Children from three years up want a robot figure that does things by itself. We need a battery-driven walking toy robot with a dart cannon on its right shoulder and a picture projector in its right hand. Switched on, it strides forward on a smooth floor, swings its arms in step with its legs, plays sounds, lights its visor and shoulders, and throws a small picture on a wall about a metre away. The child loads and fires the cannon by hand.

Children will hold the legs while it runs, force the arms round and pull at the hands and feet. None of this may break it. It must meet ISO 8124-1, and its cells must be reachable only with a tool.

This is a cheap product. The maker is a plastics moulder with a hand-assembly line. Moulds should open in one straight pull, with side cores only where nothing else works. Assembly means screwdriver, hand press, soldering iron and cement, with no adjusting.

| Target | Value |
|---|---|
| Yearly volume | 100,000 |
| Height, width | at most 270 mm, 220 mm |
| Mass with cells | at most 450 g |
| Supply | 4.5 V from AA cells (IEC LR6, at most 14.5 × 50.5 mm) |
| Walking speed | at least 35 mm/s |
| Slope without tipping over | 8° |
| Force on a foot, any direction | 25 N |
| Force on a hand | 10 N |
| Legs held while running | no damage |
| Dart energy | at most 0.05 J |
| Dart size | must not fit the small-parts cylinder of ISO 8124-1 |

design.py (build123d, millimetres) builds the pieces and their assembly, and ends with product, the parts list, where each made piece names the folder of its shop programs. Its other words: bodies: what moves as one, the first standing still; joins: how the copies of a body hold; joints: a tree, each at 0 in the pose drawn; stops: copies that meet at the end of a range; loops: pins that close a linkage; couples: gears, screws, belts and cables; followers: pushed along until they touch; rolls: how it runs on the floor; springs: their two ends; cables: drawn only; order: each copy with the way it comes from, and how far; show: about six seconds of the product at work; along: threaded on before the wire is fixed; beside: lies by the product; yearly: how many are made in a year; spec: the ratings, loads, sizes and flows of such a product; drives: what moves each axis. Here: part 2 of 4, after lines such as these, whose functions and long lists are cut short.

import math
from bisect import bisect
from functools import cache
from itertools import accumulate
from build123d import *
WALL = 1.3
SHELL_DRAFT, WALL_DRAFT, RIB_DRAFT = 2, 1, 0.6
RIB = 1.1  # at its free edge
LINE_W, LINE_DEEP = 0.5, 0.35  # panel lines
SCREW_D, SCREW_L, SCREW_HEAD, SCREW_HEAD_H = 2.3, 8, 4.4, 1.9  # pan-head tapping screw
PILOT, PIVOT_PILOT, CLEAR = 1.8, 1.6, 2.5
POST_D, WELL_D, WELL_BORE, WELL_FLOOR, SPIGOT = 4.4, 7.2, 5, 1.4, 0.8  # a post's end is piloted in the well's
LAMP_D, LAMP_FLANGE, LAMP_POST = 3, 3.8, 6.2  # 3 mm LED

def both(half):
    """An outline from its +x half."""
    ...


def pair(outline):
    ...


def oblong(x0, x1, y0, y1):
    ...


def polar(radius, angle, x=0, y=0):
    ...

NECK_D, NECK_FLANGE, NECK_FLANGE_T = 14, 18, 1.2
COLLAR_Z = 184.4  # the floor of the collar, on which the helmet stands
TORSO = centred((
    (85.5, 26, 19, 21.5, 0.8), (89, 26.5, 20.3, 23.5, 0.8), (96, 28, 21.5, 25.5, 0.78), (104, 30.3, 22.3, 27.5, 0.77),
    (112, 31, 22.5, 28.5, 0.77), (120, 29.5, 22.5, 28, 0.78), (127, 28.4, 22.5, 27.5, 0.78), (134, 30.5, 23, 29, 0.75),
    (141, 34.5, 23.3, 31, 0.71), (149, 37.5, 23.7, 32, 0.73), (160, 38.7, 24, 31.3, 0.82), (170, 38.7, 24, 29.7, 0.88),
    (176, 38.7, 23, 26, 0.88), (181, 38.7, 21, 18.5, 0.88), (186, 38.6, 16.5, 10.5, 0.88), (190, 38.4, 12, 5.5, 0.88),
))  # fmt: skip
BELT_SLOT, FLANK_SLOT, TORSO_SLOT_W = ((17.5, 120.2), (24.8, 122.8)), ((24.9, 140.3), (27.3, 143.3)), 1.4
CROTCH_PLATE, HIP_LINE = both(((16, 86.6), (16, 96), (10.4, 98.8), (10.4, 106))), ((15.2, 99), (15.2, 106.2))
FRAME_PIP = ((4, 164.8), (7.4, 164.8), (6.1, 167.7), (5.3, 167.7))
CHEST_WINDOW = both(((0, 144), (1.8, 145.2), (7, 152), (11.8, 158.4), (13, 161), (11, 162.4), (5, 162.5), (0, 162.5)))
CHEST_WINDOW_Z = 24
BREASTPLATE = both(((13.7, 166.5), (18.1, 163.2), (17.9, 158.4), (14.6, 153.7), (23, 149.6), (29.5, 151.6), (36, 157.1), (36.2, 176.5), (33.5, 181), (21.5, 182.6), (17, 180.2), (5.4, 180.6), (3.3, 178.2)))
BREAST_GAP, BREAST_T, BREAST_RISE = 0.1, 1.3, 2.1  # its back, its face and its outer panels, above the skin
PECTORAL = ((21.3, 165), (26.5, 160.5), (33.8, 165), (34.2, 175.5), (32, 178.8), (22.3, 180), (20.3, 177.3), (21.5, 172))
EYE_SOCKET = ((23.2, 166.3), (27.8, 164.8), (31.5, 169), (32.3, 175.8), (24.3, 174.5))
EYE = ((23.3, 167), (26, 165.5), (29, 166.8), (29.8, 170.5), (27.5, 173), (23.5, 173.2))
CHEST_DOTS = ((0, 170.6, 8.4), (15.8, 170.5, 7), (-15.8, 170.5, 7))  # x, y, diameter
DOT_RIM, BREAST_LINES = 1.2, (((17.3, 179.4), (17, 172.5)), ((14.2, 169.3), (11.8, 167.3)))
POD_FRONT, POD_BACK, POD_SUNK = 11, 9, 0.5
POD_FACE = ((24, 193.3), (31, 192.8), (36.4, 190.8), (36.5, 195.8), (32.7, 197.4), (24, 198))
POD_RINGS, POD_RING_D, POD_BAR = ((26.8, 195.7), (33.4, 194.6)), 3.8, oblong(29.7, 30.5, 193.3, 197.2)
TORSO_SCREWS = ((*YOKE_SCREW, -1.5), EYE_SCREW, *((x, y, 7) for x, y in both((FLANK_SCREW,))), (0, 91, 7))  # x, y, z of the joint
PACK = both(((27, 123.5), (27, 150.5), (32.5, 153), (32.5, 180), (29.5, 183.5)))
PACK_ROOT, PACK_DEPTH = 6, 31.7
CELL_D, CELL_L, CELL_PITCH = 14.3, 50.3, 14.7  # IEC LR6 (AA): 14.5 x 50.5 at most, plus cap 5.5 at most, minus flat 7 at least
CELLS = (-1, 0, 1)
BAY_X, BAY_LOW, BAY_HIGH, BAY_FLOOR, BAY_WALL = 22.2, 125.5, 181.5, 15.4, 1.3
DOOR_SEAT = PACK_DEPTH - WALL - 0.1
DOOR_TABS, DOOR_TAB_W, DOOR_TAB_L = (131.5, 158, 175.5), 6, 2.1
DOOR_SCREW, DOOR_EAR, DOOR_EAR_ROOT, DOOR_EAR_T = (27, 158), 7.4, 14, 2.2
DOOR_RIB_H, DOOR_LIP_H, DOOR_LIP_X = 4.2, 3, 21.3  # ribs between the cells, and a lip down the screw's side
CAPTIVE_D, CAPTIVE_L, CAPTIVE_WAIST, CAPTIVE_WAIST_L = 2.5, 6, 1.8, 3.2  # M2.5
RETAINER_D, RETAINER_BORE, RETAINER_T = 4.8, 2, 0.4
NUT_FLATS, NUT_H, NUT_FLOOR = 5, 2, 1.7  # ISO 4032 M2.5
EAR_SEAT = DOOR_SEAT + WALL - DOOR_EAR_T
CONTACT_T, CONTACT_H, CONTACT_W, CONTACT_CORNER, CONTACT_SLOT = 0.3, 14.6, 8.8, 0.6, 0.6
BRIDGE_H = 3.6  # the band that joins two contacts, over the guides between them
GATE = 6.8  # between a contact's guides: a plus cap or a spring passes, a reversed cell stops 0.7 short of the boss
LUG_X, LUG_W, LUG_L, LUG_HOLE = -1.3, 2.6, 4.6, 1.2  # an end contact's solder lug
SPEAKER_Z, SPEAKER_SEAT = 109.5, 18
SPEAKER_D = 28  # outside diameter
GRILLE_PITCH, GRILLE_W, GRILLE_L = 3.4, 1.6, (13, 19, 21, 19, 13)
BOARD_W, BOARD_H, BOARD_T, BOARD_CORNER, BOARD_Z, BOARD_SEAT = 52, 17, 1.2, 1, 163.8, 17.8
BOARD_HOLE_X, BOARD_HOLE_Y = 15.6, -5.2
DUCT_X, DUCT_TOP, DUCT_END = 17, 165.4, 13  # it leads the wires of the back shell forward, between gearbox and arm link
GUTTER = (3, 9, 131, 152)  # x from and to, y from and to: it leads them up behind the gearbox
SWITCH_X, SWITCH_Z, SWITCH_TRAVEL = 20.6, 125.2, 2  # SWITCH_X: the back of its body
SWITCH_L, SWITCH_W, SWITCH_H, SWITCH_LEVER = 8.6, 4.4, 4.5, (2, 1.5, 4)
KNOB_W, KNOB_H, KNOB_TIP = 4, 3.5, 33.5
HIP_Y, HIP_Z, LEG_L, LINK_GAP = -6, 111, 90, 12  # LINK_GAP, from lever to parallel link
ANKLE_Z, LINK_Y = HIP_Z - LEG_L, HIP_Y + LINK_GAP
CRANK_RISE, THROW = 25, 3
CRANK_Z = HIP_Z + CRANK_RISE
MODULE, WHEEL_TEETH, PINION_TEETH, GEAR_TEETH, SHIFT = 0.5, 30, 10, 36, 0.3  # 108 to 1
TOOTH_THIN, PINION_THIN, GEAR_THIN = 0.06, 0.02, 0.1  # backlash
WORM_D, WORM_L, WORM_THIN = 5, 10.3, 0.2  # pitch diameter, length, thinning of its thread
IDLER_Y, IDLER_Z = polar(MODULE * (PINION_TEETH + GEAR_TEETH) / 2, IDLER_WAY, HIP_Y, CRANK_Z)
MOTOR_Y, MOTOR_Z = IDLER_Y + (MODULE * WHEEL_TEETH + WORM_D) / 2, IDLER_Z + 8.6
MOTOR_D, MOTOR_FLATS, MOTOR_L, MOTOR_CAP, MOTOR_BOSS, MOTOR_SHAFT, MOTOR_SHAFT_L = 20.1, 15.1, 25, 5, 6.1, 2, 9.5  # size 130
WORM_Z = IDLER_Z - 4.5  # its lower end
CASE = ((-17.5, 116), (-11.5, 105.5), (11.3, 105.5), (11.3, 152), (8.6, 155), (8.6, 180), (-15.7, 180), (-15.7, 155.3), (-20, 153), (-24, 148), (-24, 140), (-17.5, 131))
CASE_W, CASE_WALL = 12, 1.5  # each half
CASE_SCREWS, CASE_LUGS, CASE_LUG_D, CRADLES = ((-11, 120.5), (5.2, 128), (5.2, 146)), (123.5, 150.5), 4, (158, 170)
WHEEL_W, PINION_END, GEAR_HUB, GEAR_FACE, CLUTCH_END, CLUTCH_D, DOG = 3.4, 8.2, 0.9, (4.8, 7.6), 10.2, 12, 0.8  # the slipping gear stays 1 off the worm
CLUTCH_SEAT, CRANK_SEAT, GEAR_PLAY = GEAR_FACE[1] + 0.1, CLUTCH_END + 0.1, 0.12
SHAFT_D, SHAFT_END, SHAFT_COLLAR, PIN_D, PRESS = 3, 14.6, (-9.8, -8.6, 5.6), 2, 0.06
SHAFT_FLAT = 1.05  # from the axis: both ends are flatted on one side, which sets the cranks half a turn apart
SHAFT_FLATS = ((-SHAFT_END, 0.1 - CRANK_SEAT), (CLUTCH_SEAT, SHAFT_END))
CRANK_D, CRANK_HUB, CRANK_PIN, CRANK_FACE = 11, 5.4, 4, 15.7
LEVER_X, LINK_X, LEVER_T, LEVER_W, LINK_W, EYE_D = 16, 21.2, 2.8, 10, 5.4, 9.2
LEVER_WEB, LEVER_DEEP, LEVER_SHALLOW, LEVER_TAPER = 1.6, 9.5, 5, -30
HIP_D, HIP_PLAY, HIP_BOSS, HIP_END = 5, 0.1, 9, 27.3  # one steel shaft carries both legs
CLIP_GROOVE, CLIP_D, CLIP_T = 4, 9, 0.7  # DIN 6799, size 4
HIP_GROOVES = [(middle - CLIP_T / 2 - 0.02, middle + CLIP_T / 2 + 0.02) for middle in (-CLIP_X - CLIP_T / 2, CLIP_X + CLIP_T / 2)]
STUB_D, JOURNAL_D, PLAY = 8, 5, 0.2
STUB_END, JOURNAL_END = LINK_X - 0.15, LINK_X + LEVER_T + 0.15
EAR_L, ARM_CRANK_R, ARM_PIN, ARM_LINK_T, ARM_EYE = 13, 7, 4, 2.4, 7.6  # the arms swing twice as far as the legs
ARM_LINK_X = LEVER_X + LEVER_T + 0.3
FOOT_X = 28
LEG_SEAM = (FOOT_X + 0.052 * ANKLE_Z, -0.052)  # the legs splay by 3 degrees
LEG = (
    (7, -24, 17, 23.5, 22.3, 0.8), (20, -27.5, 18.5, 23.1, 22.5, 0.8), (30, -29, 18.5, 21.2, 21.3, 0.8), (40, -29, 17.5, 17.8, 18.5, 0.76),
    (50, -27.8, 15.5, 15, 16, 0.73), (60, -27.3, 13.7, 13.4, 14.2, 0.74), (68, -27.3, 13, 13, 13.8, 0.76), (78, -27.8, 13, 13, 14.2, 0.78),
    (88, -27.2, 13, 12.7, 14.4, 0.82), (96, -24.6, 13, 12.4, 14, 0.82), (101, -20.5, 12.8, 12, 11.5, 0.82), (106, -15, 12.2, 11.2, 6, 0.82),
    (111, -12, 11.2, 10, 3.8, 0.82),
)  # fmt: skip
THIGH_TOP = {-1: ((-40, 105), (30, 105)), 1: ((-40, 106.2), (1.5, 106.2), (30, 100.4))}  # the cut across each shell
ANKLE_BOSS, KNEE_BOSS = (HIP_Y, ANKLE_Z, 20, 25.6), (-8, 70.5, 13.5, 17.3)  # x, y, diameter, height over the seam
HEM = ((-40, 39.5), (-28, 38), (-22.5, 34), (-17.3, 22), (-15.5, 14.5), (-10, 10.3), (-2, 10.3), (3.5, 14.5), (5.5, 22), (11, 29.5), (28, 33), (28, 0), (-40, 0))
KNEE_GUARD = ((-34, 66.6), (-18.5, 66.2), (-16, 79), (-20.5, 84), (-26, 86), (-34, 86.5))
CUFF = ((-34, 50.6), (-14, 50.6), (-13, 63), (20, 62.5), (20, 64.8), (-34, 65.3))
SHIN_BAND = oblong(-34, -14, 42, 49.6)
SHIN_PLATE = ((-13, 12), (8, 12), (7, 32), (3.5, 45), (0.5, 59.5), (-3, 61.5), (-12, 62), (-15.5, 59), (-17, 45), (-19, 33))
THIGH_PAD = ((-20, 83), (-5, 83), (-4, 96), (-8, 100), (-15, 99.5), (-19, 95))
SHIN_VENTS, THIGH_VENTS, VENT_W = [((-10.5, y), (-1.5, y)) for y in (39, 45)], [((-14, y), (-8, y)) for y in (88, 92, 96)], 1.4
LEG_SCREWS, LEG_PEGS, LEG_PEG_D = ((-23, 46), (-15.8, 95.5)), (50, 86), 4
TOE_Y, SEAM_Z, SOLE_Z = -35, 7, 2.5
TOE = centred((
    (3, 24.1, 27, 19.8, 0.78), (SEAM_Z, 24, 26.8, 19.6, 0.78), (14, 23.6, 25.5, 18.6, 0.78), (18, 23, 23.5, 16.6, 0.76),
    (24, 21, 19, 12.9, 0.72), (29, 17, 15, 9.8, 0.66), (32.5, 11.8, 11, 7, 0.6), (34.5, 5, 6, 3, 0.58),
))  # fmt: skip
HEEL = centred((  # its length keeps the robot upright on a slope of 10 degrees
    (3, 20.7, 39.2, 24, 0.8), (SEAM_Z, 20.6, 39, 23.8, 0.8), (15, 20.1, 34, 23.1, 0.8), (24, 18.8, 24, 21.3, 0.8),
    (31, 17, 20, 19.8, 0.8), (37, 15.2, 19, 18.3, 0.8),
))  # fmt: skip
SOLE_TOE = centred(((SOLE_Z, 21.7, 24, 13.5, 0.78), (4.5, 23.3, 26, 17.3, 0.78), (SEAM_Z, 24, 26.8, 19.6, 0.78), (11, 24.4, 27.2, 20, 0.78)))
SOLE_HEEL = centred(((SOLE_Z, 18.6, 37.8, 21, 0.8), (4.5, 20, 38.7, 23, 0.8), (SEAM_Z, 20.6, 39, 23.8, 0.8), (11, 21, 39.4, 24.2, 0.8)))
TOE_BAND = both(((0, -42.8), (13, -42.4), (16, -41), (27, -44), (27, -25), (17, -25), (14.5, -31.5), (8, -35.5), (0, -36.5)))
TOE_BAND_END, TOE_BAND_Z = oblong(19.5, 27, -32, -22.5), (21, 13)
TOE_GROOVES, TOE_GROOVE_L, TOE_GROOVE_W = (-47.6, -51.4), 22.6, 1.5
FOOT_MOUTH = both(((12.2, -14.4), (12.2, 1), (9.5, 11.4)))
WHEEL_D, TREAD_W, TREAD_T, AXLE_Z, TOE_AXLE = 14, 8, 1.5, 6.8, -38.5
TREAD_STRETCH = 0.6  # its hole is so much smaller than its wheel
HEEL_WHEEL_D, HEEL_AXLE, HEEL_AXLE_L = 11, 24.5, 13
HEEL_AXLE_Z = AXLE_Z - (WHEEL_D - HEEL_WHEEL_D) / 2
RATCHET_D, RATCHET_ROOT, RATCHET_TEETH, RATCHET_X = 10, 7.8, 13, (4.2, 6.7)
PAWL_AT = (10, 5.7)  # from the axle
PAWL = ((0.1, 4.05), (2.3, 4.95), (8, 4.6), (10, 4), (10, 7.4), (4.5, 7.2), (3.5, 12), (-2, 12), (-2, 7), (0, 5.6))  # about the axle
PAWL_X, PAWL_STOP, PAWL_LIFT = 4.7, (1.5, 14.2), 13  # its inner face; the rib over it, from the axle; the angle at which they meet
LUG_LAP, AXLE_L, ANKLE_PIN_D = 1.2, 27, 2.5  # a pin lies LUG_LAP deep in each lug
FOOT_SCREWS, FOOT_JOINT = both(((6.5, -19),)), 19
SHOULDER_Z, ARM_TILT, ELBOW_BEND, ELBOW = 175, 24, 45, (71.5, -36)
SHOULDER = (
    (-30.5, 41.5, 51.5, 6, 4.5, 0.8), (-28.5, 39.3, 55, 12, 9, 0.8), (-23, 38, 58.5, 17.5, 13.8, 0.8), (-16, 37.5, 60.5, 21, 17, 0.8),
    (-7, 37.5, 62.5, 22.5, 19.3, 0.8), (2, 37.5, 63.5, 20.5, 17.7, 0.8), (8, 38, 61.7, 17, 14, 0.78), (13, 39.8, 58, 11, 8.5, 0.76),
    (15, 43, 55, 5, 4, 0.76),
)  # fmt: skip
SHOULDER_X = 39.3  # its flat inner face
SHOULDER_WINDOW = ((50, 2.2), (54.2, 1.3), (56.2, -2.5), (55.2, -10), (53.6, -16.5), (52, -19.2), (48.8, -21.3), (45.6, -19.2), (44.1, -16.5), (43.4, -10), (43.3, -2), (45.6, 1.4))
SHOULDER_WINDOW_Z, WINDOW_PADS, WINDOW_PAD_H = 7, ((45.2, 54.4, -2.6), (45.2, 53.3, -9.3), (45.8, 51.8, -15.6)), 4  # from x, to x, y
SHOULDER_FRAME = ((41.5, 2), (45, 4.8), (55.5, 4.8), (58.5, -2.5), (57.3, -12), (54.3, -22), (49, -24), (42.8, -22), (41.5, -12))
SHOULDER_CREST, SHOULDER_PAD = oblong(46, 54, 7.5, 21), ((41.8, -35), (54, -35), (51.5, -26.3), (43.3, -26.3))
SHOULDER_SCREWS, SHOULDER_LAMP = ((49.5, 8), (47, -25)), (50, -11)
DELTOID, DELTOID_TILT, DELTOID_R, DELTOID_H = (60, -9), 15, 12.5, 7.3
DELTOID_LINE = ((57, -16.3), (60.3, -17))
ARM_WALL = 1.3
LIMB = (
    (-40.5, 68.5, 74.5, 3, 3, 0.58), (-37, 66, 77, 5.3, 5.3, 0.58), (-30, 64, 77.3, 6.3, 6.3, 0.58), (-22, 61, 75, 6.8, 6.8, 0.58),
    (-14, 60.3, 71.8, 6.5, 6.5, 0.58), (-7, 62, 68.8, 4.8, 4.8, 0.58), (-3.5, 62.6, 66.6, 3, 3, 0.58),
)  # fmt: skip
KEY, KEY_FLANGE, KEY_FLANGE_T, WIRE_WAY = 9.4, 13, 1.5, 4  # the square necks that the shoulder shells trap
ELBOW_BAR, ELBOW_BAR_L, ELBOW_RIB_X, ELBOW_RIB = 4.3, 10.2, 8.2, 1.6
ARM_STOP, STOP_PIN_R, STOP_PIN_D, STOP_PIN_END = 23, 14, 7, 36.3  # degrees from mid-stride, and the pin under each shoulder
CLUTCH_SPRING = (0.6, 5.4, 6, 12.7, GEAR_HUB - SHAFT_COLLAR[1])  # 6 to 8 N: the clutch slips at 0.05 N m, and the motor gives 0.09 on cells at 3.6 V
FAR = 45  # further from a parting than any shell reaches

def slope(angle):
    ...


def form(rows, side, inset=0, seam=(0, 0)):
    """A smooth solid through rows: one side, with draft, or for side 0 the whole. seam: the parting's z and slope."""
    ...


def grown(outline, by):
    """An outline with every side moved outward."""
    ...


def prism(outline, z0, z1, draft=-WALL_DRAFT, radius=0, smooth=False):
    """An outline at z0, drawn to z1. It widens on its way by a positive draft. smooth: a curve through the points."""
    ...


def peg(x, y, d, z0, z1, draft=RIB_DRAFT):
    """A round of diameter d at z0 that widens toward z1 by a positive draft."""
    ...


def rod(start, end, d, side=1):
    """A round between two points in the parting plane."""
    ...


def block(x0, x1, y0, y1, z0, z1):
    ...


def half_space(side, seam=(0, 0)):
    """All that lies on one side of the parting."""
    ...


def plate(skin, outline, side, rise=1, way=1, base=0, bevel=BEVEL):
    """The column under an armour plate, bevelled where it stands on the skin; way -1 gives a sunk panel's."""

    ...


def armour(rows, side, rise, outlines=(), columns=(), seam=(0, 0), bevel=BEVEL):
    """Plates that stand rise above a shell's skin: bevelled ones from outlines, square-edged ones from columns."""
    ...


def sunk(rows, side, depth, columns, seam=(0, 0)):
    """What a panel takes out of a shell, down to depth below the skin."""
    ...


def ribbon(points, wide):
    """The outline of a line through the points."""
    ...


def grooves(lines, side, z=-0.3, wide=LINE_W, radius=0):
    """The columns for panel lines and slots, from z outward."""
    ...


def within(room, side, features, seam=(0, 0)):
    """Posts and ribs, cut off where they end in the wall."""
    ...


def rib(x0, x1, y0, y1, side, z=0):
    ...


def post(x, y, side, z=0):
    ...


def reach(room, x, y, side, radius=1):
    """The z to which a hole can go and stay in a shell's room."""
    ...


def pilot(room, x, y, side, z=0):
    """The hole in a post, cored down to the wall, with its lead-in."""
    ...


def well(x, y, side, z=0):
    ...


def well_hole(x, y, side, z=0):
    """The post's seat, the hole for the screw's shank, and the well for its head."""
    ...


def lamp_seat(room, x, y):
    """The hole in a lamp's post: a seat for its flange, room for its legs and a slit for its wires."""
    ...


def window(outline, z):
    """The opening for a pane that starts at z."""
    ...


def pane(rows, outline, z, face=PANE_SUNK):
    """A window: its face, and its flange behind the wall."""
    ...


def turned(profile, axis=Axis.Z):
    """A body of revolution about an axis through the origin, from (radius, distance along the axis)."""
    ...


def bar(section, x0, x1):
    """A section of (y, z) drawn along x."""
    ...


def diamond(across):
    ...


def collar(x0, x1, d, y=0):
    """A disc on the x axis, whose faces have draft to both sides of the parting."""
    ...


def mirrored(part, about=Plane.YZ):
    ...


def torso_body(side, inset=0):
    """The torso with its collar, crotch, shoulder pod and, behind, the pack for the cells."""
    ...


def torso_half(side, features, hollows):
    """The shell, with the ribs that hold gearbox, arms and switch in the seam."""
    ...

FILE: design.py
def make_torso_front():
    dishes = [peg(x, y, d - 2 * DOT_RIM, 22, FAR) for x, y, d in CHEST_DOTS]
    slots = grooves([*pair(BELT_SLOT), *pair(FLANK_SLOT)], 1, 8, TORSO_SLOT_W, 0.5) + grooves(pair(HIP_LINE), 1, 16)
    hollows = [pilot(torso_body(1, WALL), x, y, 1, z) for x, y, z in TORSO_SCREWS]
    hollows += [window(CHEST_WINDOW, CHEST_WINDOW_Z), sunk(TORSO, 1, LINE_DEEP, dishes + slots)]
    hollows += [prism(grown(POD_FACE, 0.1), POD_FRONT - POD_SUNK, POD_FRONT + 1, WALL_DRAFT, 0.7)]
    return torso_half(1, [post(x, y, 1, z) for x, y, z in TORSO_SCREWS], hollows)


def plus_up(k):
    """The outer cells stand plus up, the middle one plus down."""
    return k != 0


def bay(by=0):
    return prism(grown(oblong(-BAY_X, BAY_X, BAY_LOW, BAY_HIGH), by), by - BAY_FLOOR, -PACK_DEPTH - 1, RIB_DRAFT)


def door_ear(root=BAY_X):
    (x, y), half = DOOR_SCREW, DOOR_EAR / 2
    return (root, y - DOOR_EAR_ROOT / 2), (x + half, y - half), (x + half, y + half), (root, y + DOOR_EAR_ROOT / 2)


def door_outline():
    return (-BAY_X, BAY_LOW), (BAY_X, BAY_LOW), *door_ear(), (BAY_X, BAY_HIGH), (-BAY_X, BAY_HIGH)


def ear_pocket(by=0):
    """The deeper seat for the door's ear, the recess for the screw's retainer and the hole to its nut."""
    seat = prism(grown(door_ear(DOOR_LIP_X - 1), 0.1 + by), by - EAR_SEAT, -PACK_DEPTH - 1, WALL_DRAFT)
    recess = peg(*DOOR_SCREW, RETAINER_D + 0.3 + 2 * by, by + RETAINER_T + 0.05 - EAR_SEAT, -PACK_DEPTH, WALL_DRAFT)
    return seat.fuse(recess, peg(*DOOR_SCREW, CAPTIVE_D + 0.3 + 2 * by, NUT_FLOOR - EAR_SEAT, -PACK_DEPTH, 0))


def tab_windows(by=0):
    """Openings in the bay's side, under the pack's roof, that take the door's tabs."""
    spans = [oblong(-BAY_X - DOOR_TAB_L - 0.3, -BAY_X + 0.3, y - DOOR_TAB_W / 2 - 0.4, y + DOOR_TAB_W / 2 + 0.4) for y in DOOR_TABS]
    return [prism(grown(span, by), WALL - PACK_DEPTH - by, 3 - BAY_FLOOR, RIB_DRAFT) for span in spans]


def board_posts():
    return both(((BOARD_HOLE_X, BOARD_Z + BOARD_HOLE_Y),))


def post_core(x, y, by=0):
    """The pin that hollows a board's post from the bay."""
    return peg(x, y, PILOT + 0.5 + 2 * by, BOARD_SEAT - SCREW_L, -BAY_FLOOR - 1)


def bay_end(top):
    """From the lower end wall of the bay (x across, y into the bay) to either end."""
    return Pos(0, BAY_HIGH if top else BAY_LOW) * Rot(0, 0, 180 * top)


def contact_guides(top):
    """Two hooked ribs for each cell hold its contact against an end wall of the bay. The door rests on the tall ones."""
    gate, slot, front = GATE / 2, CONTACT_W / 2 + 0.2, CONTACT_SLOT + RIB
    hook = ((slot, -0.7), (slot + RIB, -0.7), (slot + RIB, front), (gate, front), (gate, CONTACT_SLOT), (slot, CONTACT_SLOT))
    guides = []
    for k in CELLS:
        for way, outline in zip((1, -1), pair(hook)):
            under_bridge = 2 * k + way == 1
            depth = BAY_FLOOR + CONTACT_H - BRIDGE_H - 0.2 if under_bridge else DOOR_SEAT
            guides.append(bay_end(top) * Pos(k * CELL_PITCH, 0) * prism(outline, -depth, 0.5 - BAY_FLOOR, RIB_DRAFT))
    return guides


def board_stand():
    """Two posts beside the gearbox that carry the board, and the duct and gutter for the wires that lead to it."""
    root, (x0, x1, y0, y1), low = 0.5 - BAY_FLOOR, GUTTER, BOARD_Z + BOARD_HOLE_Y
    duct = ((DUCT_X, low), (DUCT_X + WALL, low), (DUCT_X + WALL, DUCT_TOP + WALL), (CASE_W + 1.6, DUCT_TOP + WALL), (CASE_W + 1.6, DUCT_TOP), (DUCT_X, DUCT_TOP))
    gutter = [prism(oblong(x, x + WALL, y0, y1), -CASE[2][0] - 0.5, root, RIB_DRAFT) for x in (x0 - WALL, x1)]
    return [*(peg(x, y, POST_D, BOARD_SEAT, root) for x, y in board_posts()), prism(duct, DUCT_END, root, RIB_DRAFT), *gutter]


def make_torso_back():
    (door_x, door_y), nut_seat = DOOR_SCREW, NUT_FLOOR - EAR_SEAT
    with BuildPart() as ring:  # the speaker's seat
        add(peg(0, SPEAKER_Z, SPEAKER_D + 2.6, 3 - SPEAKER_SEAT, -FAR))
        add([peg(0, SPEAKER_Z, SPEAKER_D + 0.15, -SPEAKER_SEAT, 0), peg(0, SPEAKER_Z, SPEAKER_D - 3, -SPEAKER_SEAT, -FAR, -WALL_DRAFT)], mode=Mode.SUBTRACT)
    features = [ring.part, bay(BAY_WALL), *(well(x, y, -1, z) for x, y, z in TORSO_SCREWS)]
    features += [rib(-14, 14, BAY_HIGH + 0.3, COLLAR_Z, -1, WALL - BAY_FLOOR)]  # it ties the bay to the collar
    features += [rib(SWITCH_X + SWITCH_H - 0.7, PACK[0][0] + 1, SWITCH_Z - 3.7, SWITCH_Z + 3.7, -1, -PACK_ROOT - 1)]  # and this the switch's rib to the pack
    beside_neck = NECK_FLANGE / 2 + 0.2  # two ribs keep the helmet from turning
    features += [rib(way * beside_neck, way * (beside_neck + WALL), BAY_HIGH + 0.2, COLLAR_Z, -1, -1) for way in (1, -1)]
    for half, z in ((DOOR_EAR_ROOT / 2 + 1.2, nut_seat - 0.4), (NUT_FLATS / 2 + 1.8, nut_seat + NUT_H)):  # the floor under the door's ear, and the nut's boss
        features.append(rib(BAY_X + 0.5, PACK[2][0], door_y - half, door_y + half, -1, z))
    with BuildPart() as nut_pocket:
        with BuildSketch(Plane.XY.offset(nut_seat)), Locations(DOOR_SCREW):
            RegularPolygon((NUT_FLATS - PRESS) / 2, 6, major_radius=False, rotation=90)
        extrude(amount=NUT_H + 0.5)
    lug_x, lug_half = LUG_X - CELL_PITCH, LUG_W / 2 + CONTACT_CORNER
    lug_slot = prism(oblong(lug_x - lug_half, lug_x + lug_half, -0.05, 1), -BAY_FLOOR - 0.1, 2 - BAY_FLOOR)
    hollows = [bay(), *tab_windows(), *(well_hole(x, y, -1, z) for x, y, z in TORSO_SCREWS)]
    hollows += [prism(grown(door_outline(), 0.2), -DOOR_SEAT, -DOOR_SEAT - 3, WALL_DRAFT), ear_pocket(), nut_pocket.part]
    for k, length in enumerate(GRILLE_L, -(len(GRILLE_L) // 2)):
        y = SPEAKER_Z + k * GRILLE_PITCH
        hollows.append(prism(oblong(-length / 2, length / 2, y - GRILLE_W / 2, y + GRILLE_W / 2), -SPEAKER_SEAT, -27, WALL_DRAFT, 0.7))
    post_holes = [hole for x, y in board_posts() for hole in (post_core(x, y), Pos(x, y) * bore(PILOT, BOARD_SEAT, BOARD_SEAT - SCREW_L - 0.5))]
    with BuildPart() as back:
        add(torso_half(-1, features, hollows))
        add([*board_stand(), *contact_guides(False), *contact_guides(True)])
        add([*post_holes, *(bay_end(top) * lug_slot for top in (0, 1))], mode=Mode.SUBTRACT)
    return back.part


def make_breastplate():
    face = form(TORSO, 1, -BREAST_T)
    creases = [prism(ribbon(run, 1), 16, 34, -RIB_DRAFT) for line in BREAST_LINES for run in pair(line)]
    sockets = [plate(form(TORSO, 1, -BREAST_RISE), socket, 1, 1, -1) for socket in pair(EYE_SOCKET)]
    holes = [prism(eye, 15, FAR, 0, smooth=True) for eye in pair(EYE)] + [prism(pip, 15, FAR, 0) for pip in pair(FRAME_PIP)]
    with BuildPart() as breastplate:
        add(armour(TORSO, 1, BREAST_T, columns=[plate(face, BREASTPLATE, 1, 2.2, -1, bevel=0.45)]))
        add([armour(TORSO, 1, BREAST_RISE, pair(PECTORAL)), armour(TORSO, 1, BREAST_T + LINE_DEEP, columns=creases)])
        add([sunk(TORSO, 1, -BREAST_T - 0.1, sockets), *holes, *(peg(x, y, d, 22, FAR, 0) for x, y, d in CHEST_DOTS)], mode=Mode.SUBTRACT)
        add([form(TORSO, 1, -BREAST_GAP), half_space(-1)], mode=Mode.SUBTRACT)
    return breastplate.part


def make_chest_window():
    return pane(TORSO, CHEST_WINDOW, CHEST_WINDOW_Z)


def make_pod_face():
    with BuildPart() as face:
        add(prism(POD_FACE, 0, 1.1, radius=0.6))
        add([prism(POD_BAR, 1, 1.6, -5), *(peg(x, y, POD_RING_D, 1, 1.8, -8) for x, y in POD_RINGS)])
        add([peg(x, y, POD_RING_D - 2.3, 1.1, 2, 8) for x, y in POD_RINGS], mode=Mode.SUBTRACT)
    return face.part


def make_battery_door():
    """Three tabs hold one side from end to end; ribs and a lip stiffen it toward the screw on the other."""
    low, high = BAY_LOW + CONTACT_SLOT + RIB + 0.6, BAY_HIGH - CONTACT_SLOT - RIB - 0.6
    with BuildPart() as door:
        add(prism(door_outline(), 0, -WALL, radius=0.8))
        for y in DOOR_TABS:
            add(prism(oblong(-BAY_X - DOOR_TAB_L, -BAY_X + 2.5, y - DOOR_TAB_W / 2, y + DOOR_TAB_W / 2), 0, 1.4, radius=0.6))
        for x, rise in ((-CELL_PITCH / 2, DOOR_RIB_H), (CELL_PITCH / 2, DOOR_RIB_H), (DOOR_LIP_X, DOOR_LIP_H)):
            add(prism(oblong(x - 0.5, x + 0.5, low, high), rise, 0, RIB_DRAFT))
        add(prism(grown(door_ear(DOOR_LIP_X - 0.2), -0.25), 0, DOOR_EAR_T - WALL, radius=0.6))
        with Locations(DOOR_SCREW):
            Cylinder(CAPTIVE_D / 2 + 0.1, 10, mode=Mode.SUBTRACT)
        with BuildSketch(Plane.XY.offset(-WALL)), Locations((BAY_X - 9, DOOR_SCREW[1])), GridLocations(3, 0, 3, 1):
            SlotOverall(12, 1.2, rotation=90)
        extrude(amount=-0.4)  # finger grip
    return door.part


def make_switch_knob():
    """On the switch's lever: z outward from the face of the switch."""
    length = KNOB_TIP - SWITCH_X - SWITCH_H - 0.1
    with BuildPart() as knob:
        add(prism(oblong(-KNOB_W / 2 - 1.8, KNOB_W / 2 + 1.8, -KNOB_H / 2 - 1, KNOB_H / 2 + 1), 0, 1.1, radius=0.6))
        add(prism(oblong(-KNOB_W / 2, KNOB_W / 2, -KNOB_H / 2, KNOB_H / 2), 0.5, length, -RIB_DRAFT, 0.5))
        wide, high, deep = SWITCH_LEVER
        add(prism(grown(oblong(-wide / 2, wide / 2, -high / 2, high / 2), 0.005), -0.1, deep + 0.6, -RIB_DRAFT), mode=Mode.SUBTRACT)  # a taper fit
    return knob.part


# ---------------------------------------------------------------- legs: side 1 is the left leg's outer shell
def seam_at(z):
    return LEG_SEAM[0] + LEG_SEAM[1] * z


@cache
def leg_body(side, inset=0):
    with BuildPart() as body:
        add(form(LEG, side, inset, LEG_SEAM))
        for y, z, d, high in (ANKLE_BOSS, KNEE_BOSS):
            r, top = d / 2 - inset, high - inset
            edge = 1.3 - inset / 2
            boss = turned([(0, 8), (r + 0.3, 8), (r, top - edge), (r - edge, top), (0, top)])
            add(Pos(y, z, seam_at(z)) * Rot(0 if side > 0 else 180, 0, 0) * boss)
    return body.part


def leg_shell(side):
    base = seam_at(KNEE_BOSS[1])
    bands = (0.5, SHIN_BAND), (0.9, CUFF), (1.3, KNEE_GUARD)
    plates = [armour(LEG, side, rise, columns=[prism(band, base - side * 5, base + side * 25, -RIB_DRAFT)], seam=LEG_SEAM) for rise, band in bands]
    plates += [armour(LEG, side, 1.5, [SHIN_PLATE, THIGH_PAD][: 1 + (side > 0)], seam=LEG_SEAM, bevel=0.8)]
    slots = grooves(SHIN_VENTS + THIGH_VENTS * (side > 0), side, 6, VENT_W, 0.6)
    vents = sunk(LEG, side, -0.5, [Pos(0, 0, base) * slot for slot in slots], LEG_SEAM)
    dishes = [peg(y, z, 0.55 * d, seam_at(z) + side * (high - 0.35), seam_at(z) + side * (high + 1), 40) for y, z, d, high in (ANKLE_BOSS, KNEE_BOSS)]
    ends = (HEM, 30), ((*THIGH_TOP[side], (30, 130), (-40, 130)), HIP_Z)
    with BuildPart() as shell:
        add(leg_body(side))
        add(plates)
        add([vents, *dishes, leg_body(side, WALL)], mode=Mode.SUBTRACT)
        add([half_space(-side, LEG_SEAM), *(prism(cut, seam_at(z) - side * 3, seam_at(z) + side * FAR, RIB_DRAFT, 2) for cut, z in ends)], mode=Mode.SUBTRACT)
    return shell.part


@cache
def make_left_leg_outer():
    room, face = form(LEG, 1, WALL, LEG_SEAM), LEVER_X + LEVER_WEB + 0.05
    posts = [post(y, z, 1, seam_at(z)) for y, z in LEG_SCREWS] + [peg(HIP_Y, z, LEG_PEG_D + 2.4, face, 60) for z in LEG_PEGS]
    with BuildPart() as shell:
        add(leg_shell(1))
        add(within(leg_body(1, WALL / 2), 1, posts, LEG_SEAM))
        sockets = [peg(HIP_Y, z, LEG_PEG_D + 0.25, face - 1, reach(room, HIP_Y, z, 1, 2), -RIB_DRAFT) for z in LEG_PEGS]
        add(sockets + [pilot(room, y, z, 1, seam_at(z)) for y, z in LEG_SCREWS], mode=Mode.SUBTRACT)
    return shell.part


@cache
def make_left_leg_inner():
    """Two pegs pass through the leg lever into tubes of the outer shell."""
    room, face = form(LEG, -1, WALL, LEG_SEAM), LEVER_X - 0.05
    posts = [well(y, z, -1, seam_at(z)) for y, z in LEG_SCREWS] + [peg(HIP_Y, z, LEG_PEG_D + 2, face, 0) for z in LEG_PEGS]
    with BuildPart() as shell:
        add(leg_shell(-1))
        add([within(leg_body(-1, WALL / 2), -1, posts, LEG_SEAM), *(peg(HIP_Y, z, LEG_PEG_D, face, face + 6, -RIB_DRAFT) for z in LEG_PEGS)])
        cores = [peg(HIP_Y, z, 1.9, face + 7, reach(room, HIP_Y, z, -1), -RIB_DRAFT) for z in LEG_PEGS]
        add(cores + [well_hole(y, z, -1, seam_at(z)) for y, z in LEG_SCREWS], mode=Mode.SUBTRACT)
    return shell.part


def make_right_leg_outer():
    return mirrored(make_left_leg_outer(), Plane.XY)


def make_right_leg_inner():
    return mirrored(make_left_leg_inner(), Plane.XY)


@cache
def make_left_leg_lever():
    """About the hip, from its inner face: the slot for the crank pin and the ear for the arm link above, a channel down to the ankle."""
    hub_end, top, channel = FOOT_X + AXLE_L / 2 - LUG_LAP - 0.3 - LEVER_X, CRANK_RISE + THROW, LEG_PEG_D / 2 + 1.4
    with BuildPart() as lever:
        with BuildSketch():
            with Locations((0, (top - LEG_L) / 2)):
                SlotCenterToCenter(top + LEG_L, LEVER_W, rotation=90)
            with Locations((EAR_L / 2, CRANK_RISE)):
                SlotCenterToCenter(EAR_L, ARM_EYE)
            with Locations((0, CRANK_RISE)):
                SlotCenterToCenter(2 * THROW + 0.4, CRANK_PIN + PLAY, rotation=90, mode=Mode.SUBTRACT)
        extrude(amount=LEVER_T)
        with BuildSketch(Plane.XY.offset(LEVER_T)), Locations((0, -LEG_L / 2)):
            SlotCenterToCenter(LEG_L, LEVER_W, rotation=90)
        extrude(amount=LEVER_DEEP - LEVER_T, taper=RIB_DRAFT)
        end = -LEG_L - LEVER_W
        add(bar([(LEVER_TAPER, LEVER_DEEP), (end, LEVER_SHALLOW - 0.6), (end, LEVER_DEEP + 1), (LEVER_TAPER, LEVER_DEEP + 1)], -LEVER_W, LEVER_W), mode=Mode.SUBTRACT)
        add(prism(oblong(-channel, channel, LEVER_W / 2 - LEG_L, -LEVER_W / 2), LEVER_WEB, LEVER_DEEP + 1, RIB_DRAFT, 1), mode=Mode.SUBTRACT)
        add([peg(0, -LEG_L, ANKLE_PIN_D + 3, hub_end, LEVER_T), peg(EAR_L, CRANK_RISE, ARM_PIN, LEVER_T, LEVER_T + ARM_LINK_T + 0.5, 0)])
        for y, d, length in ((0, HIP_D + HIP_PLAY, LEVER_DEEP), (-LEG_L, ANKLE_PIN_D + 0.15, hub_end)):  # each bore is narrowest in its middle
            add([peg(0, y, d, length / 2, z) for z in (-1, length + 1)], mode=Mode.SUBTRACT)
        add([peg(0, 0, HIP_D, 0.5, -0.1, 45), *(peg(0, z - HIP_Z, LEG_PEG_D + 0.08, 0, LEVER_T, 0) for z in LEG_PEGS)], mode=Mode.SUBTRACT)
        add(peg(EAR_L, CRANK_RISE, PIVOT_PILOT, LEVER_T + ARM_LINK_T + 0.6, -1, -RIB_DRAFT), mode=Mode.SUBTRACT)
    return lever.part


def make_right_leg_lever():
    return mirrored(make_left_leg_lever(), Plane.XY)


def make_hip_shaft():
    with BuildPart() as shaft:
        add(pin(HIP_D, 2 * HIP_END))
        with BuildSketch(Plane.XZ):
            for start, end in HIP_GROOVES:
                Polygon(*oblong(CLIP_GROOVE / 2, HIP_D, start, end), align=None)
        revolve(axis=Axis.Z, mode=Mode.SUBTRACT)
    return shaft.part


def make_leg_link():
    """It runs beside the lever, and keeps the sole level."""
    with BuildPart() as link:
        with BuildSketch():
            with Locations((0, -LEG_L / 2)):
                SlotCenterToCenter(LEG_L, LINK_W, rotation=90)
            Circle(EYE_D / 2)
            with Locations((0, -LEG_L)):
                Circle(ANKLE_PIN_D / 2 + 2)
                Circle((ANKLE_PIN_D + PLAY) / 2, mode=Mode.SUBTRACT)
            Circle((JOURNAL_D + PLAY) / 2, mode=Mode.SUBTRACT)
        extrude(amount=LEVER_T)
    return link.part


# ---------------------------------------------------------------- feet: x from the foot's middle, y and z as the robot's
def upright(rows, y, inset=0):
    return Pos(0, y, 0) * Plane.XZ.location * form(rows, 0, inset)


@cache
def foot_body(toe, heel, inset=0):
    with BuildPart() as body:
        add(upright(toe, TOE_Y, inset))
        add(upright(heel, HIP_Y, inset))
    return body.part


def foot_pins():
    """(y, z, diameter, length) of the pins that lie in the sole's lugs: two axles, the pawl's pivot and two ankle pins."""
    axles = [(TOE_AXLE, AXLE_Z, PIN_D, AXLE_L), (HEEL_AXLE, HEEL_AXLE_Z, PIN_D, HEEL_AXLE_L), (TOE_AXLE + PAWL_AT[0], AXLE_Z + PAWL_AT[1], PIN_D, AXLE_L)]
    return axles + [(y, ANKLE_Z, ANKLE_PIN_D, AXLE_L) for y in (HIP_Y, LINK_Y)]

def make_foot():
    keepers = [post(x, y, 1, FOOT_JOINT) for x, y in FOOT_SCREWS]
    for y, z, d, length in foot_pins():  # ribs that keep the pins in their lugs: the axles turn, the ankle pins need not
        x, above = length / 2 - LUG_LAP + 0.2, z + d / 2 + (0.15 if d == PIN_D else 0.04)
        keepers += [rib(way * x, way * (x + RIB), y - 2, y + 2, 1, above) for way in (1, -1)]
    stop_y = TOE_AXLE + PAWL_STOP[0]  # so that the pawl can't fall over backward when the toy is upturned
    keepers.append(rib(PAWL_X - 1.5, RATCHET_X[1] + 1.5, stop_y - WALL / 2, stop_y + WALL / 2, 1, AXLE_Z + PAWL_STOP[1]))
    with BuildPart() as band:
        add([prism(outline, z, 40, WALL_DRAFT) for outline, z in ((TOE_BAND, TOE_BAND_Z[0]), *((end, TOE_BAND_Z[1]) for end in pair(TOE_BAND_END)))])
        for y in TOE_GROOVES:
            curve = [(x, y + 0.9 * (2 * x / TOE_GROOVE_L) ** 2) for x in (TOE_GROOVE_L * (k / 4 - 0.5) for k in range(5))]
            outline = [(x, v - TOE_GROOVE_W / 2) for x, v in curve] + [(x, v + TOE_GROOVE_W / 2) for x, v in curve[::-1]]
            add(prism(tuple(outline), 12, 30, WALL_DRAFT, 0.6))
        add(foot_body(TOE, HEEL, 0.4), mode=Mode.SUBTRACT)
    with BuildPart() as foot:
        add(foot_body(TOE, HEEL))
        add(band.part, mode=Mode.SUBTRACT)
        add([foot_body(TOE, HEEL, WALL), half_space(-1, (SEAM_Z, 0))], mode=Mode.SUBTRACT)
        add(within(foot_body(TOE, HEEL, 0.9), 1, keepers))
        add([pilot(upright(HEEL, HIP_Y, WALL), x, y, 1, FOOT_JOINT) for x, y in FOOT_SCREWS], mode=Mode.SUBTRACT)
        add(prism(FOOT_MOUTH, HEEL[-1][0] - WALL - 0.03, HEEL[-1][0] + 1, WALL_DRAFT, 1.5), mode=Mode.SUBTRACT)
    return foot.part


def make_sole():
    with BuildPart() as sole:
        add(foot_body(SOLE_TOE, SOLE_HEEL))
        add([foot_body(SOLE_TOE, SOLE_HEEL, WALL), half_space(1, (SEAM_Z, 0))], mode=Mode.SUBTRACT)
        add([peg(x, y, WELL_D, FOOT_JOINT, SOLE_Z + 1) for x, y in FOOT_SCREWS])
        add([well_hole(x, y, -1, FOOT_JOINT) for x, y in FOOT_SCREWS], mode=Mode.SUBTRACT)
        for y, z, d, length in foot_pins():
            top, half = z + d / 2, d / 2 + 1.2
            add([prism(lug, top, SOLE_Z + 1, RIB_DRAFT) for lug in pair(oblong(length / 2 - LUG_LAP, length / 2 + LUG_LAP, y - half, y + half))])
            with BuildSketch(Plane.YZ), Locations((y, z + 2)):
                SlotCenterToCenter(4, d + 0.15, rotation=90)
            extrude(amount=length / 2 + 0.2, both=True, mode=Mode.SUBTRACT)
        for y, wide, long in ((TOE_AXLE, RATCHET_X[1] + 0.5, WHEEL_D / 2), (HEEL_AXLE, TREAD_W / 2 + 0.6, HEEL_WHEEL_D / 2 + 0.4)):
            slot = oblong(-wide, wide, y - long, y + long)
            add(prism(slot, SOLE_Z + WALL + 0.3, 0, WALL_DRAFT, 1), mode=Mode.SUBTRACT)
    return sole.part


def make_ratchet_wheel():
    drum, step = WHEEL_D / 2 - TREAD_T, 360 / RATCHET_TEETH
    with BuildPart() as wheel:
        add(turned([(0, -TREAD_W / 2 - 1), (drum + 0.7, -TREAD_W / 2 - 1), (drum + 0.7, -TREAD_W / 2), (drum + 0.08, -TREAD_W / 2), (drum, RATCHET_X[0]), (0, RATCHET_X[0])]))
        with BuildSketch(Plane.XY.offset(RATCHET_X[0])):
            Polygon(*[polar(d / 2, 92 + k * step) for k in range(RATCHET_TEETH) for d in (RATCHET_ROOT, RATCHET_D)], align=None)
        extrude(amount=RATCHET_X[1] - RATCHET_X[0])
        add(turned([(2.3, -6), (drum - 1.3, -6), (drum - 1.45, 3), (2.45, 3)]), mode=Mode.SUBTRACT)
        add(bore(PIN_D - PRESS, -TREAD_W / 2 - 1, RATCHET_X[1]), mode=Mode.SUBTRACT)
    return wheel.part


def make_tread():
    with BuildPart() as tread:
        Cylinder(WHEEL_D / 2, TREAD_W)
        chamfer(tread.edges().filter_by(GeomType.CIRCLE), 0.3)
        add(peg(0, 0, WHEEL_D - 2 * TREAD_T - TREAD_STRETCH, -TREAD_W / 2, TREAD_W / 2, -RIB_DRAFT), mode=Mode.SUBTRACT)  # stretched over its wheel
    return tread.part


def make_heel_wheel():
    r, half = HEEL_WHEEL_D / 2, TREAD_W / 2
    with BuildPart() as wheel:
        add(turned([(0, -half), (r - 0.08, -half), (r, -0.5), (r, 0.5), (r - 0.08, half), (0, half)]))
        for way in (1, -1):
            add(turned([(2.3, way * 0.8), (r - 1.4, way * 0.8), (r - 1.3, way * 5), (2.2, way * 5)]), mode=Mode.SUBTRACT)
        add(bore(PIN_D - PRESS, -half, half), mode=Mode.SUBTRACT)
    return wheel.part


def make_pawl():
    """About its pivot. Its head drops it on the ratchet with five times the friction of its pivot."""
    with BuildPart() as pawl:
        with BuildSketch():
            Polygon(*[(x - PAWL_AT[0], y - PAWL_AT[1]) for x, y in PAWL], align=None)
            Circle(PIN_D / 2 + 1.3)
            Circle((PIN_D - PRESS) / 2, mode=Mode.SUBTRACT)
        extrude(amount=RATCHET_X[1] - PAWL_X)
    return pawl.part


def pin(d, length):
    with BuildPart() as wire:
        Cylinder(d / 2, length)
        chamfer(wire.edges().filter_by(GeomType.CIRCLE), 0.25)
    return wire.part


def make_axle():
    return pin(PIN_D, AXLE_L)  # knurled in the middle


def make_heel_axle():
    return pin(PIN_D, HEEL_AXLE_L)  # knurled in the middle


def make_ankle_pin():
    return pin(ANKLE_PIN_D, AXLE_L)


# ---------------------------------------------------------------- gearbox: side 1 is the left half
def bore(d, z0, z1):
    """A hole for a pin, with a lead-in at z0."""
    way = math.copysign(1, z1 - z0)
    return turned([(0, z0), (d / 2 + 0.25, z0), (d / 2, z0 + way * 0.3), (d / 2, z1), (0, z1)])


@cache
def case_body(side, inset=0):
    """With the stub on which the leg link rocks."""
    with BuildPart() as body:
        add(prism(grown(CASE, -inset), -side * inset, side * (CASE_W - inset), -RIB_DRAFT, 3 - inset))
        add(peg(LINK_Y, HIP_Z, STUB_D - 2 * inset, side * (STUB_END - inset), side * (CASE_W - 2)))
    return body.part


def case_notch(side, by=0):
    """The opening over the motor, for its rear bearing and its terminals."""
    return prism(grown(oblong(MOTOR_Y - 8.3, MOTOR_Y + 8.3, MOTOR_Z + MOTOR_L - 1, CASE[5][1] + 1 + 8 * by), by), -side, side * (5.9 + by))


def case_half(side, features):
    floor, shelf = side * (CASE_W - CASE_WALL), MOTOR_Z - 0.05
    with BuildPart() as cradle:
        add([prism(oblong(MOTOR_Y - 11, MOTOR_Y + 11, z - RIB / 2, z + RIB / 2), 0, floor + side * 0.5, RIB_DRAFT) for z in CRADLES])
        add(prism(oblong(MOTOR_Y - 5, CASE[3][0] - 1, shelf - RIB - 0.1, shelf - 0.1), 0, floor + side * 0.5, RIB_DRAFT))
        add(Pos(MOTOR_Y, shelf) * Rot(90, 0, 0) * motor_can(MOTOR_D + 0.15, 0, MOTOR_L), mode=Mode.SUBTRACT)
        add(rod((MOTOR_Y, shelf - 3, 0), (MOTOR_Y, shelf + 1, 0), MOTOR_BOSS + 0.2, side), mode=Mode.SUBTRACT)
    with BuildPart() as half:
        add(case_body(side))
        add([case_body(side, CASE_WALL), case_notch(side)], mode=Mode.SUBTRACT)
        add([*cradle.solids(), *features, peg(IDLER_Y, IDLER_Z, PIN_D + 2.6, side * (PINION_END + 0.2), floor + side * 0.5)])
        add([peg(0, z, CASE_LUG_D, side * (CASE_W - 0.5), side * (CASE_W + 2.2), 0) for z in CASE_LUGS])  # the torso's ribs hold these
        add(peg(HIP_Y, HIP_Z, HIP_BOSS, side * (LEVER_X - 0.15), side * (CASE_W - 0.5)))
        add(peg(HIP_Y, HIP_Z, HIP_D + HIP_PLAY, floor - side * 0.1, side * LEVER_X), mode=Mode.SUBTRACT)
        r, shoulder, end = JOURNAL_D / 2, side * STUB_END, side * JOURNAL_END
        add(Pos(LINK_Y, HIP_Z) * turned([(0, shoulder), (r, shoulder), (r, end - side * 0.3), (r - 0.3, end), (0, end)]))
        add(peg(LINK_Y, HIP_Z, PIVOT_PILOT, end, shoulder - side * 2, -RIB_DRAFT), mode=Mode.SUBTRACT)
        add(Pos(IDLER_Y, IDLER_Z) * bore(PIN_D + 0.04, side * (PINION_END + 0.2), side * (CASE_W - 1)), mode=Mode.SUBTRACT)
        add(Pos(HIP_Y, CRANK_Z) * bore(CRANK_HUB + GEAR_PLAY, side * CASE_W, floor), mode=Mode.SUBTRACT)
    return half.part


def make_gearbox_left():
    with BuildPart() as half:
        add(case_half(1, [peg(y, z, WELL_D, 0, CASE_W - 1) for y, z in CASE_SCREWS]))
        add([well_hole(y, z, 1) for y, z in CASE_SCREWS], mode=Mode.SUBTRACT)
    return half.part


def make_gearbox_right():
    with BuildPart() as half:
        add(case_half(-1, [peg(y, z, POST_D, SPIGOT, 1 - CASE_W) for y, z in CASE_SCREWS]))
        add([pilot(case_body(-1, CASE_WALL), y, z, -1) for y, z in CASE_SCREWS], mode=Mode.SUBTRACT)
    return half.part


def teeth(count, shift, z, thin=TOOTH_THIN):
    """An involute gear's outline, 20 degrees, with a tooth on +x."""
    pitch, angle = MODULE * count / 2, math.radians(20)
    base, root, tip = pitch * math.cos(angle), pitch + MODULE * (shift - 1.3), pitch + MODULE * (shift + 0.95)
    half = (MODULE * (math.pi / 2 + 2 * shift * math.tan(angle)) - thin) / (2 * pitch) + math.tan(angle) - angle

    def flank(radius):
        roll = math.acos(min(base / radius, 1))
        return math.degrees(half - math.tan(roll) + roll)

    start, step = max(base, root), 360 / count
    radii = (start, (start + tip) / 2, tip)
    rising, falling = ([polar(r, way * flank(r)) for r in radii[::-way]] for way in (-1, 1))
    foot, heel, next_foot = (polar(root, turn) for turn in (-flank(root), flank(root), step - flank(root)))
    with BuildLine() as tooth:
        ThreePointArc(*rising)
        Line(rising[-1], falling[0])
        ThreePointArc(*falling)
        Line(heel, next_foot)
        if base > root:
            Line(foot, rising[0])
            Line(falling[-1], heel)
    with BuildSketch(Plane.XY.offset(z)) as outline:
        add(Face(Wire([edge.rotate(Axis.Z, k * step) for k in range(count) for edge in tooth.edges()])))
    return outline.sketch


def make_worm():
    """Single start, right-handed, along x from its lower end."""
    lead, r = math.pi * MODULE, WORM_D / 2
    root, tip = r - 1.25 * MODULE, r + 0.9 * MODULE
    half = [lead / 4 - WORM_THIN / 2 - (radius - r) * slope(20) for radius in (root - 0.1, tip)]
    with BuildPart() as turn:
        with BuildLine() as path:
            Helix(lead, lead, r)
        with BuildSketch(Plane.XZ):
            Polygon((root - 0.1, -half[0]), (tip, -half[1]), (tip, half[1]), (root - 0.1, half[0]), align=None)
        sweep(path=path.line, is_frenet=True)
    with BuildPart() as worm:
        add(peg(0, 0, 2 * root, -2 * lead, WORM_L + 2 * lead, 0))
        for k in range(-1, math.ceil(WORM_L / lead) + 1):
            add(Pos(0, 0, k * lead) * turn.part)
        add(block(-5, 5, -5, 5, 0, WORM_L), mode=Mode.INTERSECT)
        add(bore(MOTOR_SHAFT - PRESS, WORM_L, MOTOR_Z - MOTOR_SHAFT_L - WORM_Z - 0.3), mode=Mode.SUBTRACT)
    with BuildPart() as lying:
        add(Rot(0, 90, 0) * worm.part)
    return lying.part


def make_worm_wheel():
    with BuildPart() as wheel:
        extrude(teeth(WHEEL_TEETH, 0, -WHEEL_W / 2), WHEEL_W)
        for way in (1, -1):
            add(turned([(3.4, way * 0.8), (5.7, way * 0.8), (5.8, way * 2), (3.3, way * 2)]), mode=Mode.SUBTRACT)
        extrude(teeth(PINION_TEETH, SHIFT, WHEEL_W / 2, PINION_THIN), PINION_END - WHEEL_W / 2)
        add(peg(0, 0, PIN_D + 2.3, -PINION_END, -WHEEL_W / 2))
        add([peg(0, 0, PIN_D + 0.1, 0, way * (PINION_END + 1)) for way in (1, -1)], mode=Mode.SUBTRACT)
    return wheel.part


def dogs(z):
    """The clutch's four V-teeth, whose tips lie DOG below z."""
    tooth = bar([(-DOG - 0.2, z + 0.2), (0, z - DOG), (DOG + 0.2, z + 0.2)], SHAFT_D / 2 + 1.2, CLUTCH_D / 2 - 0.3)
    return [Rot(0, 0, 90 * k) * tooth for k in range(4)]


def make_output_gear():
    """Loose on the crank shaft: the spring presses it on the clutch's teeth."""
    with BuildPart() as gear:
        extrude(teeth(GEAR_TEETH, -SHIFT, GEAR_FACE[0], GEAR_THIN), GEAR_FACE[1] - GEAR_FACE[0])
        add(peg(0, 0, CLUTCH_SPRING[1] + 0.4, GEAR_HUB, GEAR_FACE[0], 0))
        add([*dogs(GEAR_FACE[1]), bore(SHAFT_D + GEAR_PLAY, GEAR_HUB, GEAR_FACE[1])], mode=Mode.SUBTRACT)
    return gear.part


def flatted_bore(z0, z1):
    """A press fit on an end of the crank shaft, whose flat lies toward +x."""
    return bore(SHAFT_D - PRESS, z0, z1).cut(block(SHAFT_FLAT - PRESS / 2, SHAFT_D, -SHAFT_D, SHAFT_D, z0 - 1, z1 + 1))


def make_clutch():
    """It is pressed home against the end of the shaft's flat."""
    with BuildPart() as clutch:
        add(peg(0, 0, CLUTCH_D, CLUTCH_SEAT, CLUTCH_END, 0))
        add(dogs(GEAR_FACE[1]))
        add(flatted_bore(CLUTCH_SEAT, CLUTCH_END), mode=Mode.SUBTRACT)
    return clutch.part


def make_crank():
    """Its hub is the shaft's journal; its pin stands on +y."""
    with BuildPart() as crank:
        add([peg(0, 0, CRANK_D, CASE_W + 0.2, CRANK_FACE, -RIB_DRAFT), peg(0, 0, CRANK_HUB, CRANK_SEAT, CASE_W + 0.2, 0)])
        add(peg(0, THROW, CRANK_PIN, CRANK_FACE, LEVER_X + LEVER_T - 0.1, 0))
        chamfer([crank.edges().group_by(Axis.Z)[end][0] for end in (0, -1)], 0.3)
        add(flatted_bore(CRANK_SEAT, SHAFT_END), mode=Mode.SUBTRACT)
    return crank.part


def make_crank_shaft():
    """Flatted under the cranks and the clutch; its collar seats the clutch spring."""
    start, end, d = SHAFT_COLLAR
    with BuildPart() as shaft:
        add(pin(SHAFT_D, 2 * SHAFT_END))
        with Locations((0, 0, (start + end) / 2)):
            Cylinder(d / 2, end - start)
        add([block(SHAFT_FLAT, SHAFT_D, -SHAFT_D, SHAFT_D, *span) for span in SHAFT_FLATS], mode=Mode.SUBTRACT)
    return shaft.part


def make_gear_pin():
    return pin(PIN_D, 2 * (CASE_W - 1.2))


def coil(spring):
    wire, outside, _, _, fitted = spring
    with BuildPart() as tube:
        with BuildSketch():
            Circle(outside / 2)
            Circle(outside / 2 - wire, mode=Mode.SUBTRACT)
        extrude(amount=fitted)
    return tube.part


def make_clutch_spring():
    return coil(CLUTCH_SPRING)


# ---------------------------------------------------------------- shoulders and upper arms, drawn for the left
DELTOID_AT = Pos(*DELTOID) * Rot(0, 0, -DELTOID_TILT)  # x out of the shoulder's outer face
KEY_STOP = SHOULDER_X + WALL + KEY_FLANGE_T + 0.6  # the rib behind the journal's flange


def facets(side, inset):
    """What the shoulder's two flat faces take off."""
    inner = prism(oblong(20, SHOULDER_X + inset, -50, 40), -side * 2, side * FAR, RIB_DRAFT)
    return [inner, DELTOID_AT * prism(oblong(-inset, 20, -40, 40), -side * 2, side * FAR, RIB_DRAFT)]


@cache
def shoulder_body(side, inset=0):
    with BuildPart() as body:
        add(form(SHOULDER, side, inset))
        if not inset:
            add([armour(SHOULDER, side, rise, [outline]) for rise, outline in ((0.8, SHOULDER_FRAME), (1, SHOULDER_PAD), (1.7, SHOULDER_CREST))])
        add(facets(side, inset), mode=Mode.SUBTRACT)
    return body.part


def shoulder_notches(by=0):
    """Square holes in the seam, for the journal and the upper arm."""
    key = diamond(KEY + 0.1 + 3 * by)
    return [bar(key, SHOULDER_X - 1 - 20 * by, KEY_STOP + RIB + 0.5), DELTOID_AT * bar(key, -WALL - 1, 1 + 20 * by)]


def shoulder_half(side, features, hollows):
    """With its half of the stop pin."""
    pad = rib(SHOULDER_X + 1, SHOULDER_X + WALL + 0.9, -STOP_PIN_R - 5.5, -STOP_PIN_R + 5.5, side)
    with BuildPart() as half:
        add(shoulder_body(side))
        add(rod((STOP_PIN_END, -STOP_PIN_R, 0), (SHOULDER_X + 0.5, -STOP_PIN_R, 0), STOP_PIN_D, side))
        add([shoulder_body(side, WALL), half_space(-side)], mode=Mode.SUBTRACT)
        add(within(shoulder_body(side, WALL / 2), side, [pad, *features]))
        add(shoulder_notches() + hollows, mode=Mode.SUBTRACT)
    return half.part


@cache
def make_left_shoulder_front():
    pilots = [pilot(form(SHOULDER, 1, WALL), x, y, 1) for x, y in SHOULDER_SCREWS]
    return shoulder_half(1, [post(x, y, 1) for x, y in SHOULDER_SCREWS], [*pilots, window(SHOULDER_WINDOW, SHOULDER_WINDOW_Z)])


@cache
def make_left_shoulder_back():
    features = [rib(KEY_STOP, KEY_STOP + RIB, -7, 7, -1), peg(*SHOULDER_LAMP, LAMP_POST, 0, -FAR)]
    low_x, low_y = SHOULDER_SCREWS[1]
    features.append(rib(low_x - 2.4, low_x + 2.4, SHOULDER[0][0], low_y, -1))  # it ties the lower well to the wall
    hollows = [lamp_seat(form(SHOULDER, -1, WALL), *SHOULDER_LAMP), *(well_hole(x, y, -1) for x, y in SHOULDER_SCREWS)]
    return shoulder_half(-1, features + [well(x, y, -1) for x, y in SHOULDER_SCREWS], hollows)


@cache
def make_left_shoulder_window():
    with BuildPart() as pads:
        add([prism(oblong(x0, x1, y - WINDOW_PAD_H / 2, y + WINDOW_PAD_H / 2), SHOULDER_WINDOW_Z, 25, -RIB_DRAFT, 1.6) for x0, x1, y in WINDOW_PADS])
        add(form(SHOULDER, 1, -0.6), mode=Mode.INTERSECT)
        add(form(SHOULDER, 1, WALL), mode=Mode.SUBTRACT)
    with BuildPart() as glass:
        add(pane(SHOULDER, SHOULDER_WINDOW, SHOULDER_WINDOW_Z, -0.1))
        add(pads.part)
    return glass.part


def elbow_bar(by=0):
    """The section of the bar that keys the forearm: its diagonals lie in the two seams."""
    return [polar(size * ELBOW_BAR + by, turn + angle) for turn in (0, 180) for size, angle in ((1, 0), (0.72, 68), (1, 180 - ELBOW_BEND))]


@cache
def upper_arm_body(side, inset=0):
    with BuildPart() as dome:
        with BuildSketch(Plane((0, 0, 0), x_dir=(1, 0, 0), z_dir=(0, side, 0))):
            with BuildLine():
                crown = EllipticalCenterArc((0.6, 0), DELTOID_H - 0.6 - inset, DELTOID_R - inset, start_angle=0, arc_size=90)
                Polyline(crown @ 1, (-1, DELTOID_R - inset), (-1, 0), crown @ 0)
            make_face()
        revolve(axis=Axis.X)
        add(prism(oblong(-9, 0.05 + inset, -20, 20), -side * 15, side * 15, RIB_DRAFT).moved(Pos(-15 * slope(RIB_DRAFT))), mode=Mode.SUBTRACT)
    with BuildPart() as body:
        add(DELTOID_AT * dome.part)
        add(form(LIMB, side, inset))
    return body.part


def upper_arm_ways(side, by=0):
    """The way for the wires: in at the neck, out at the elbow."""
    neck = DELTOID_AT * rod((-5 - 20 * by, 0, 0), (2.5, 0, 0), WIRE_WAY + 2 * by, side)
    return [neck, rod((ELBOW[0], ELBOW[1] - 1, 0), (ELBOW[0], LIMB[0][0] - 1 - 20 * by, 0), WIRE_WAY - 0.6 + 2 * by, side)]


def upper_arm_half(side):
    inside = -WALL - 0.3
    with BuildPart() as line:
        add(grooves([DELTOID_LINE], side))
        add(upper_arm_body(side, LINE_DEEP), mode=Mode.SUBTRACT)
    with BuildPart() as half:
        add(upper_arm_body(side))
        add(line.part, mode=Mode.SUBTRACT)
        add([DELTOID_AT * bar(diamond(KEY), inside - 0.5, 0.8), DELTOID_AT * collar(inside - KEY_FLANGE_T, inside, KEY_FLANGE)])
        add(Pos(*ELBOW) * bar(elbow_bar(), -ELBOW_BAR_L, ELBOW_BAR_L))
        add([upper_arm_body(side, ARM_WALL), *upper_arm_ways(side)], mode=Mode.SUBTRACT)
        add(half_space(-side), mode=Mode.SUBTRACT)
    return half.part


@cache
def make_left_upper_arm_front():
    return upper_arm_half(1)


@cache
def make_left_upper_arm_back():
    return upper_arm_half(-1)


def make_right_shoulder_front():
    return mirrored(make_left_shoulder_front())


def make_right_shoulder_back():
    return mirrored(make_left_shoulder_back())


def make_right_shoulder_window():
    return mirrored(make_left_shoulder_window())


def make_right_upper_arm_front():
    return mirrored(make_left_upper_arm_front())


def make_right_upper_arm_back():
    return mirrored(make_left_upper_arm_back())


ARM_CRANK_X = ARM_LINK_X + ARM_LINK_T + 0.3
ARM_CRANK_END = KEY_STOP + RIB + 0.3
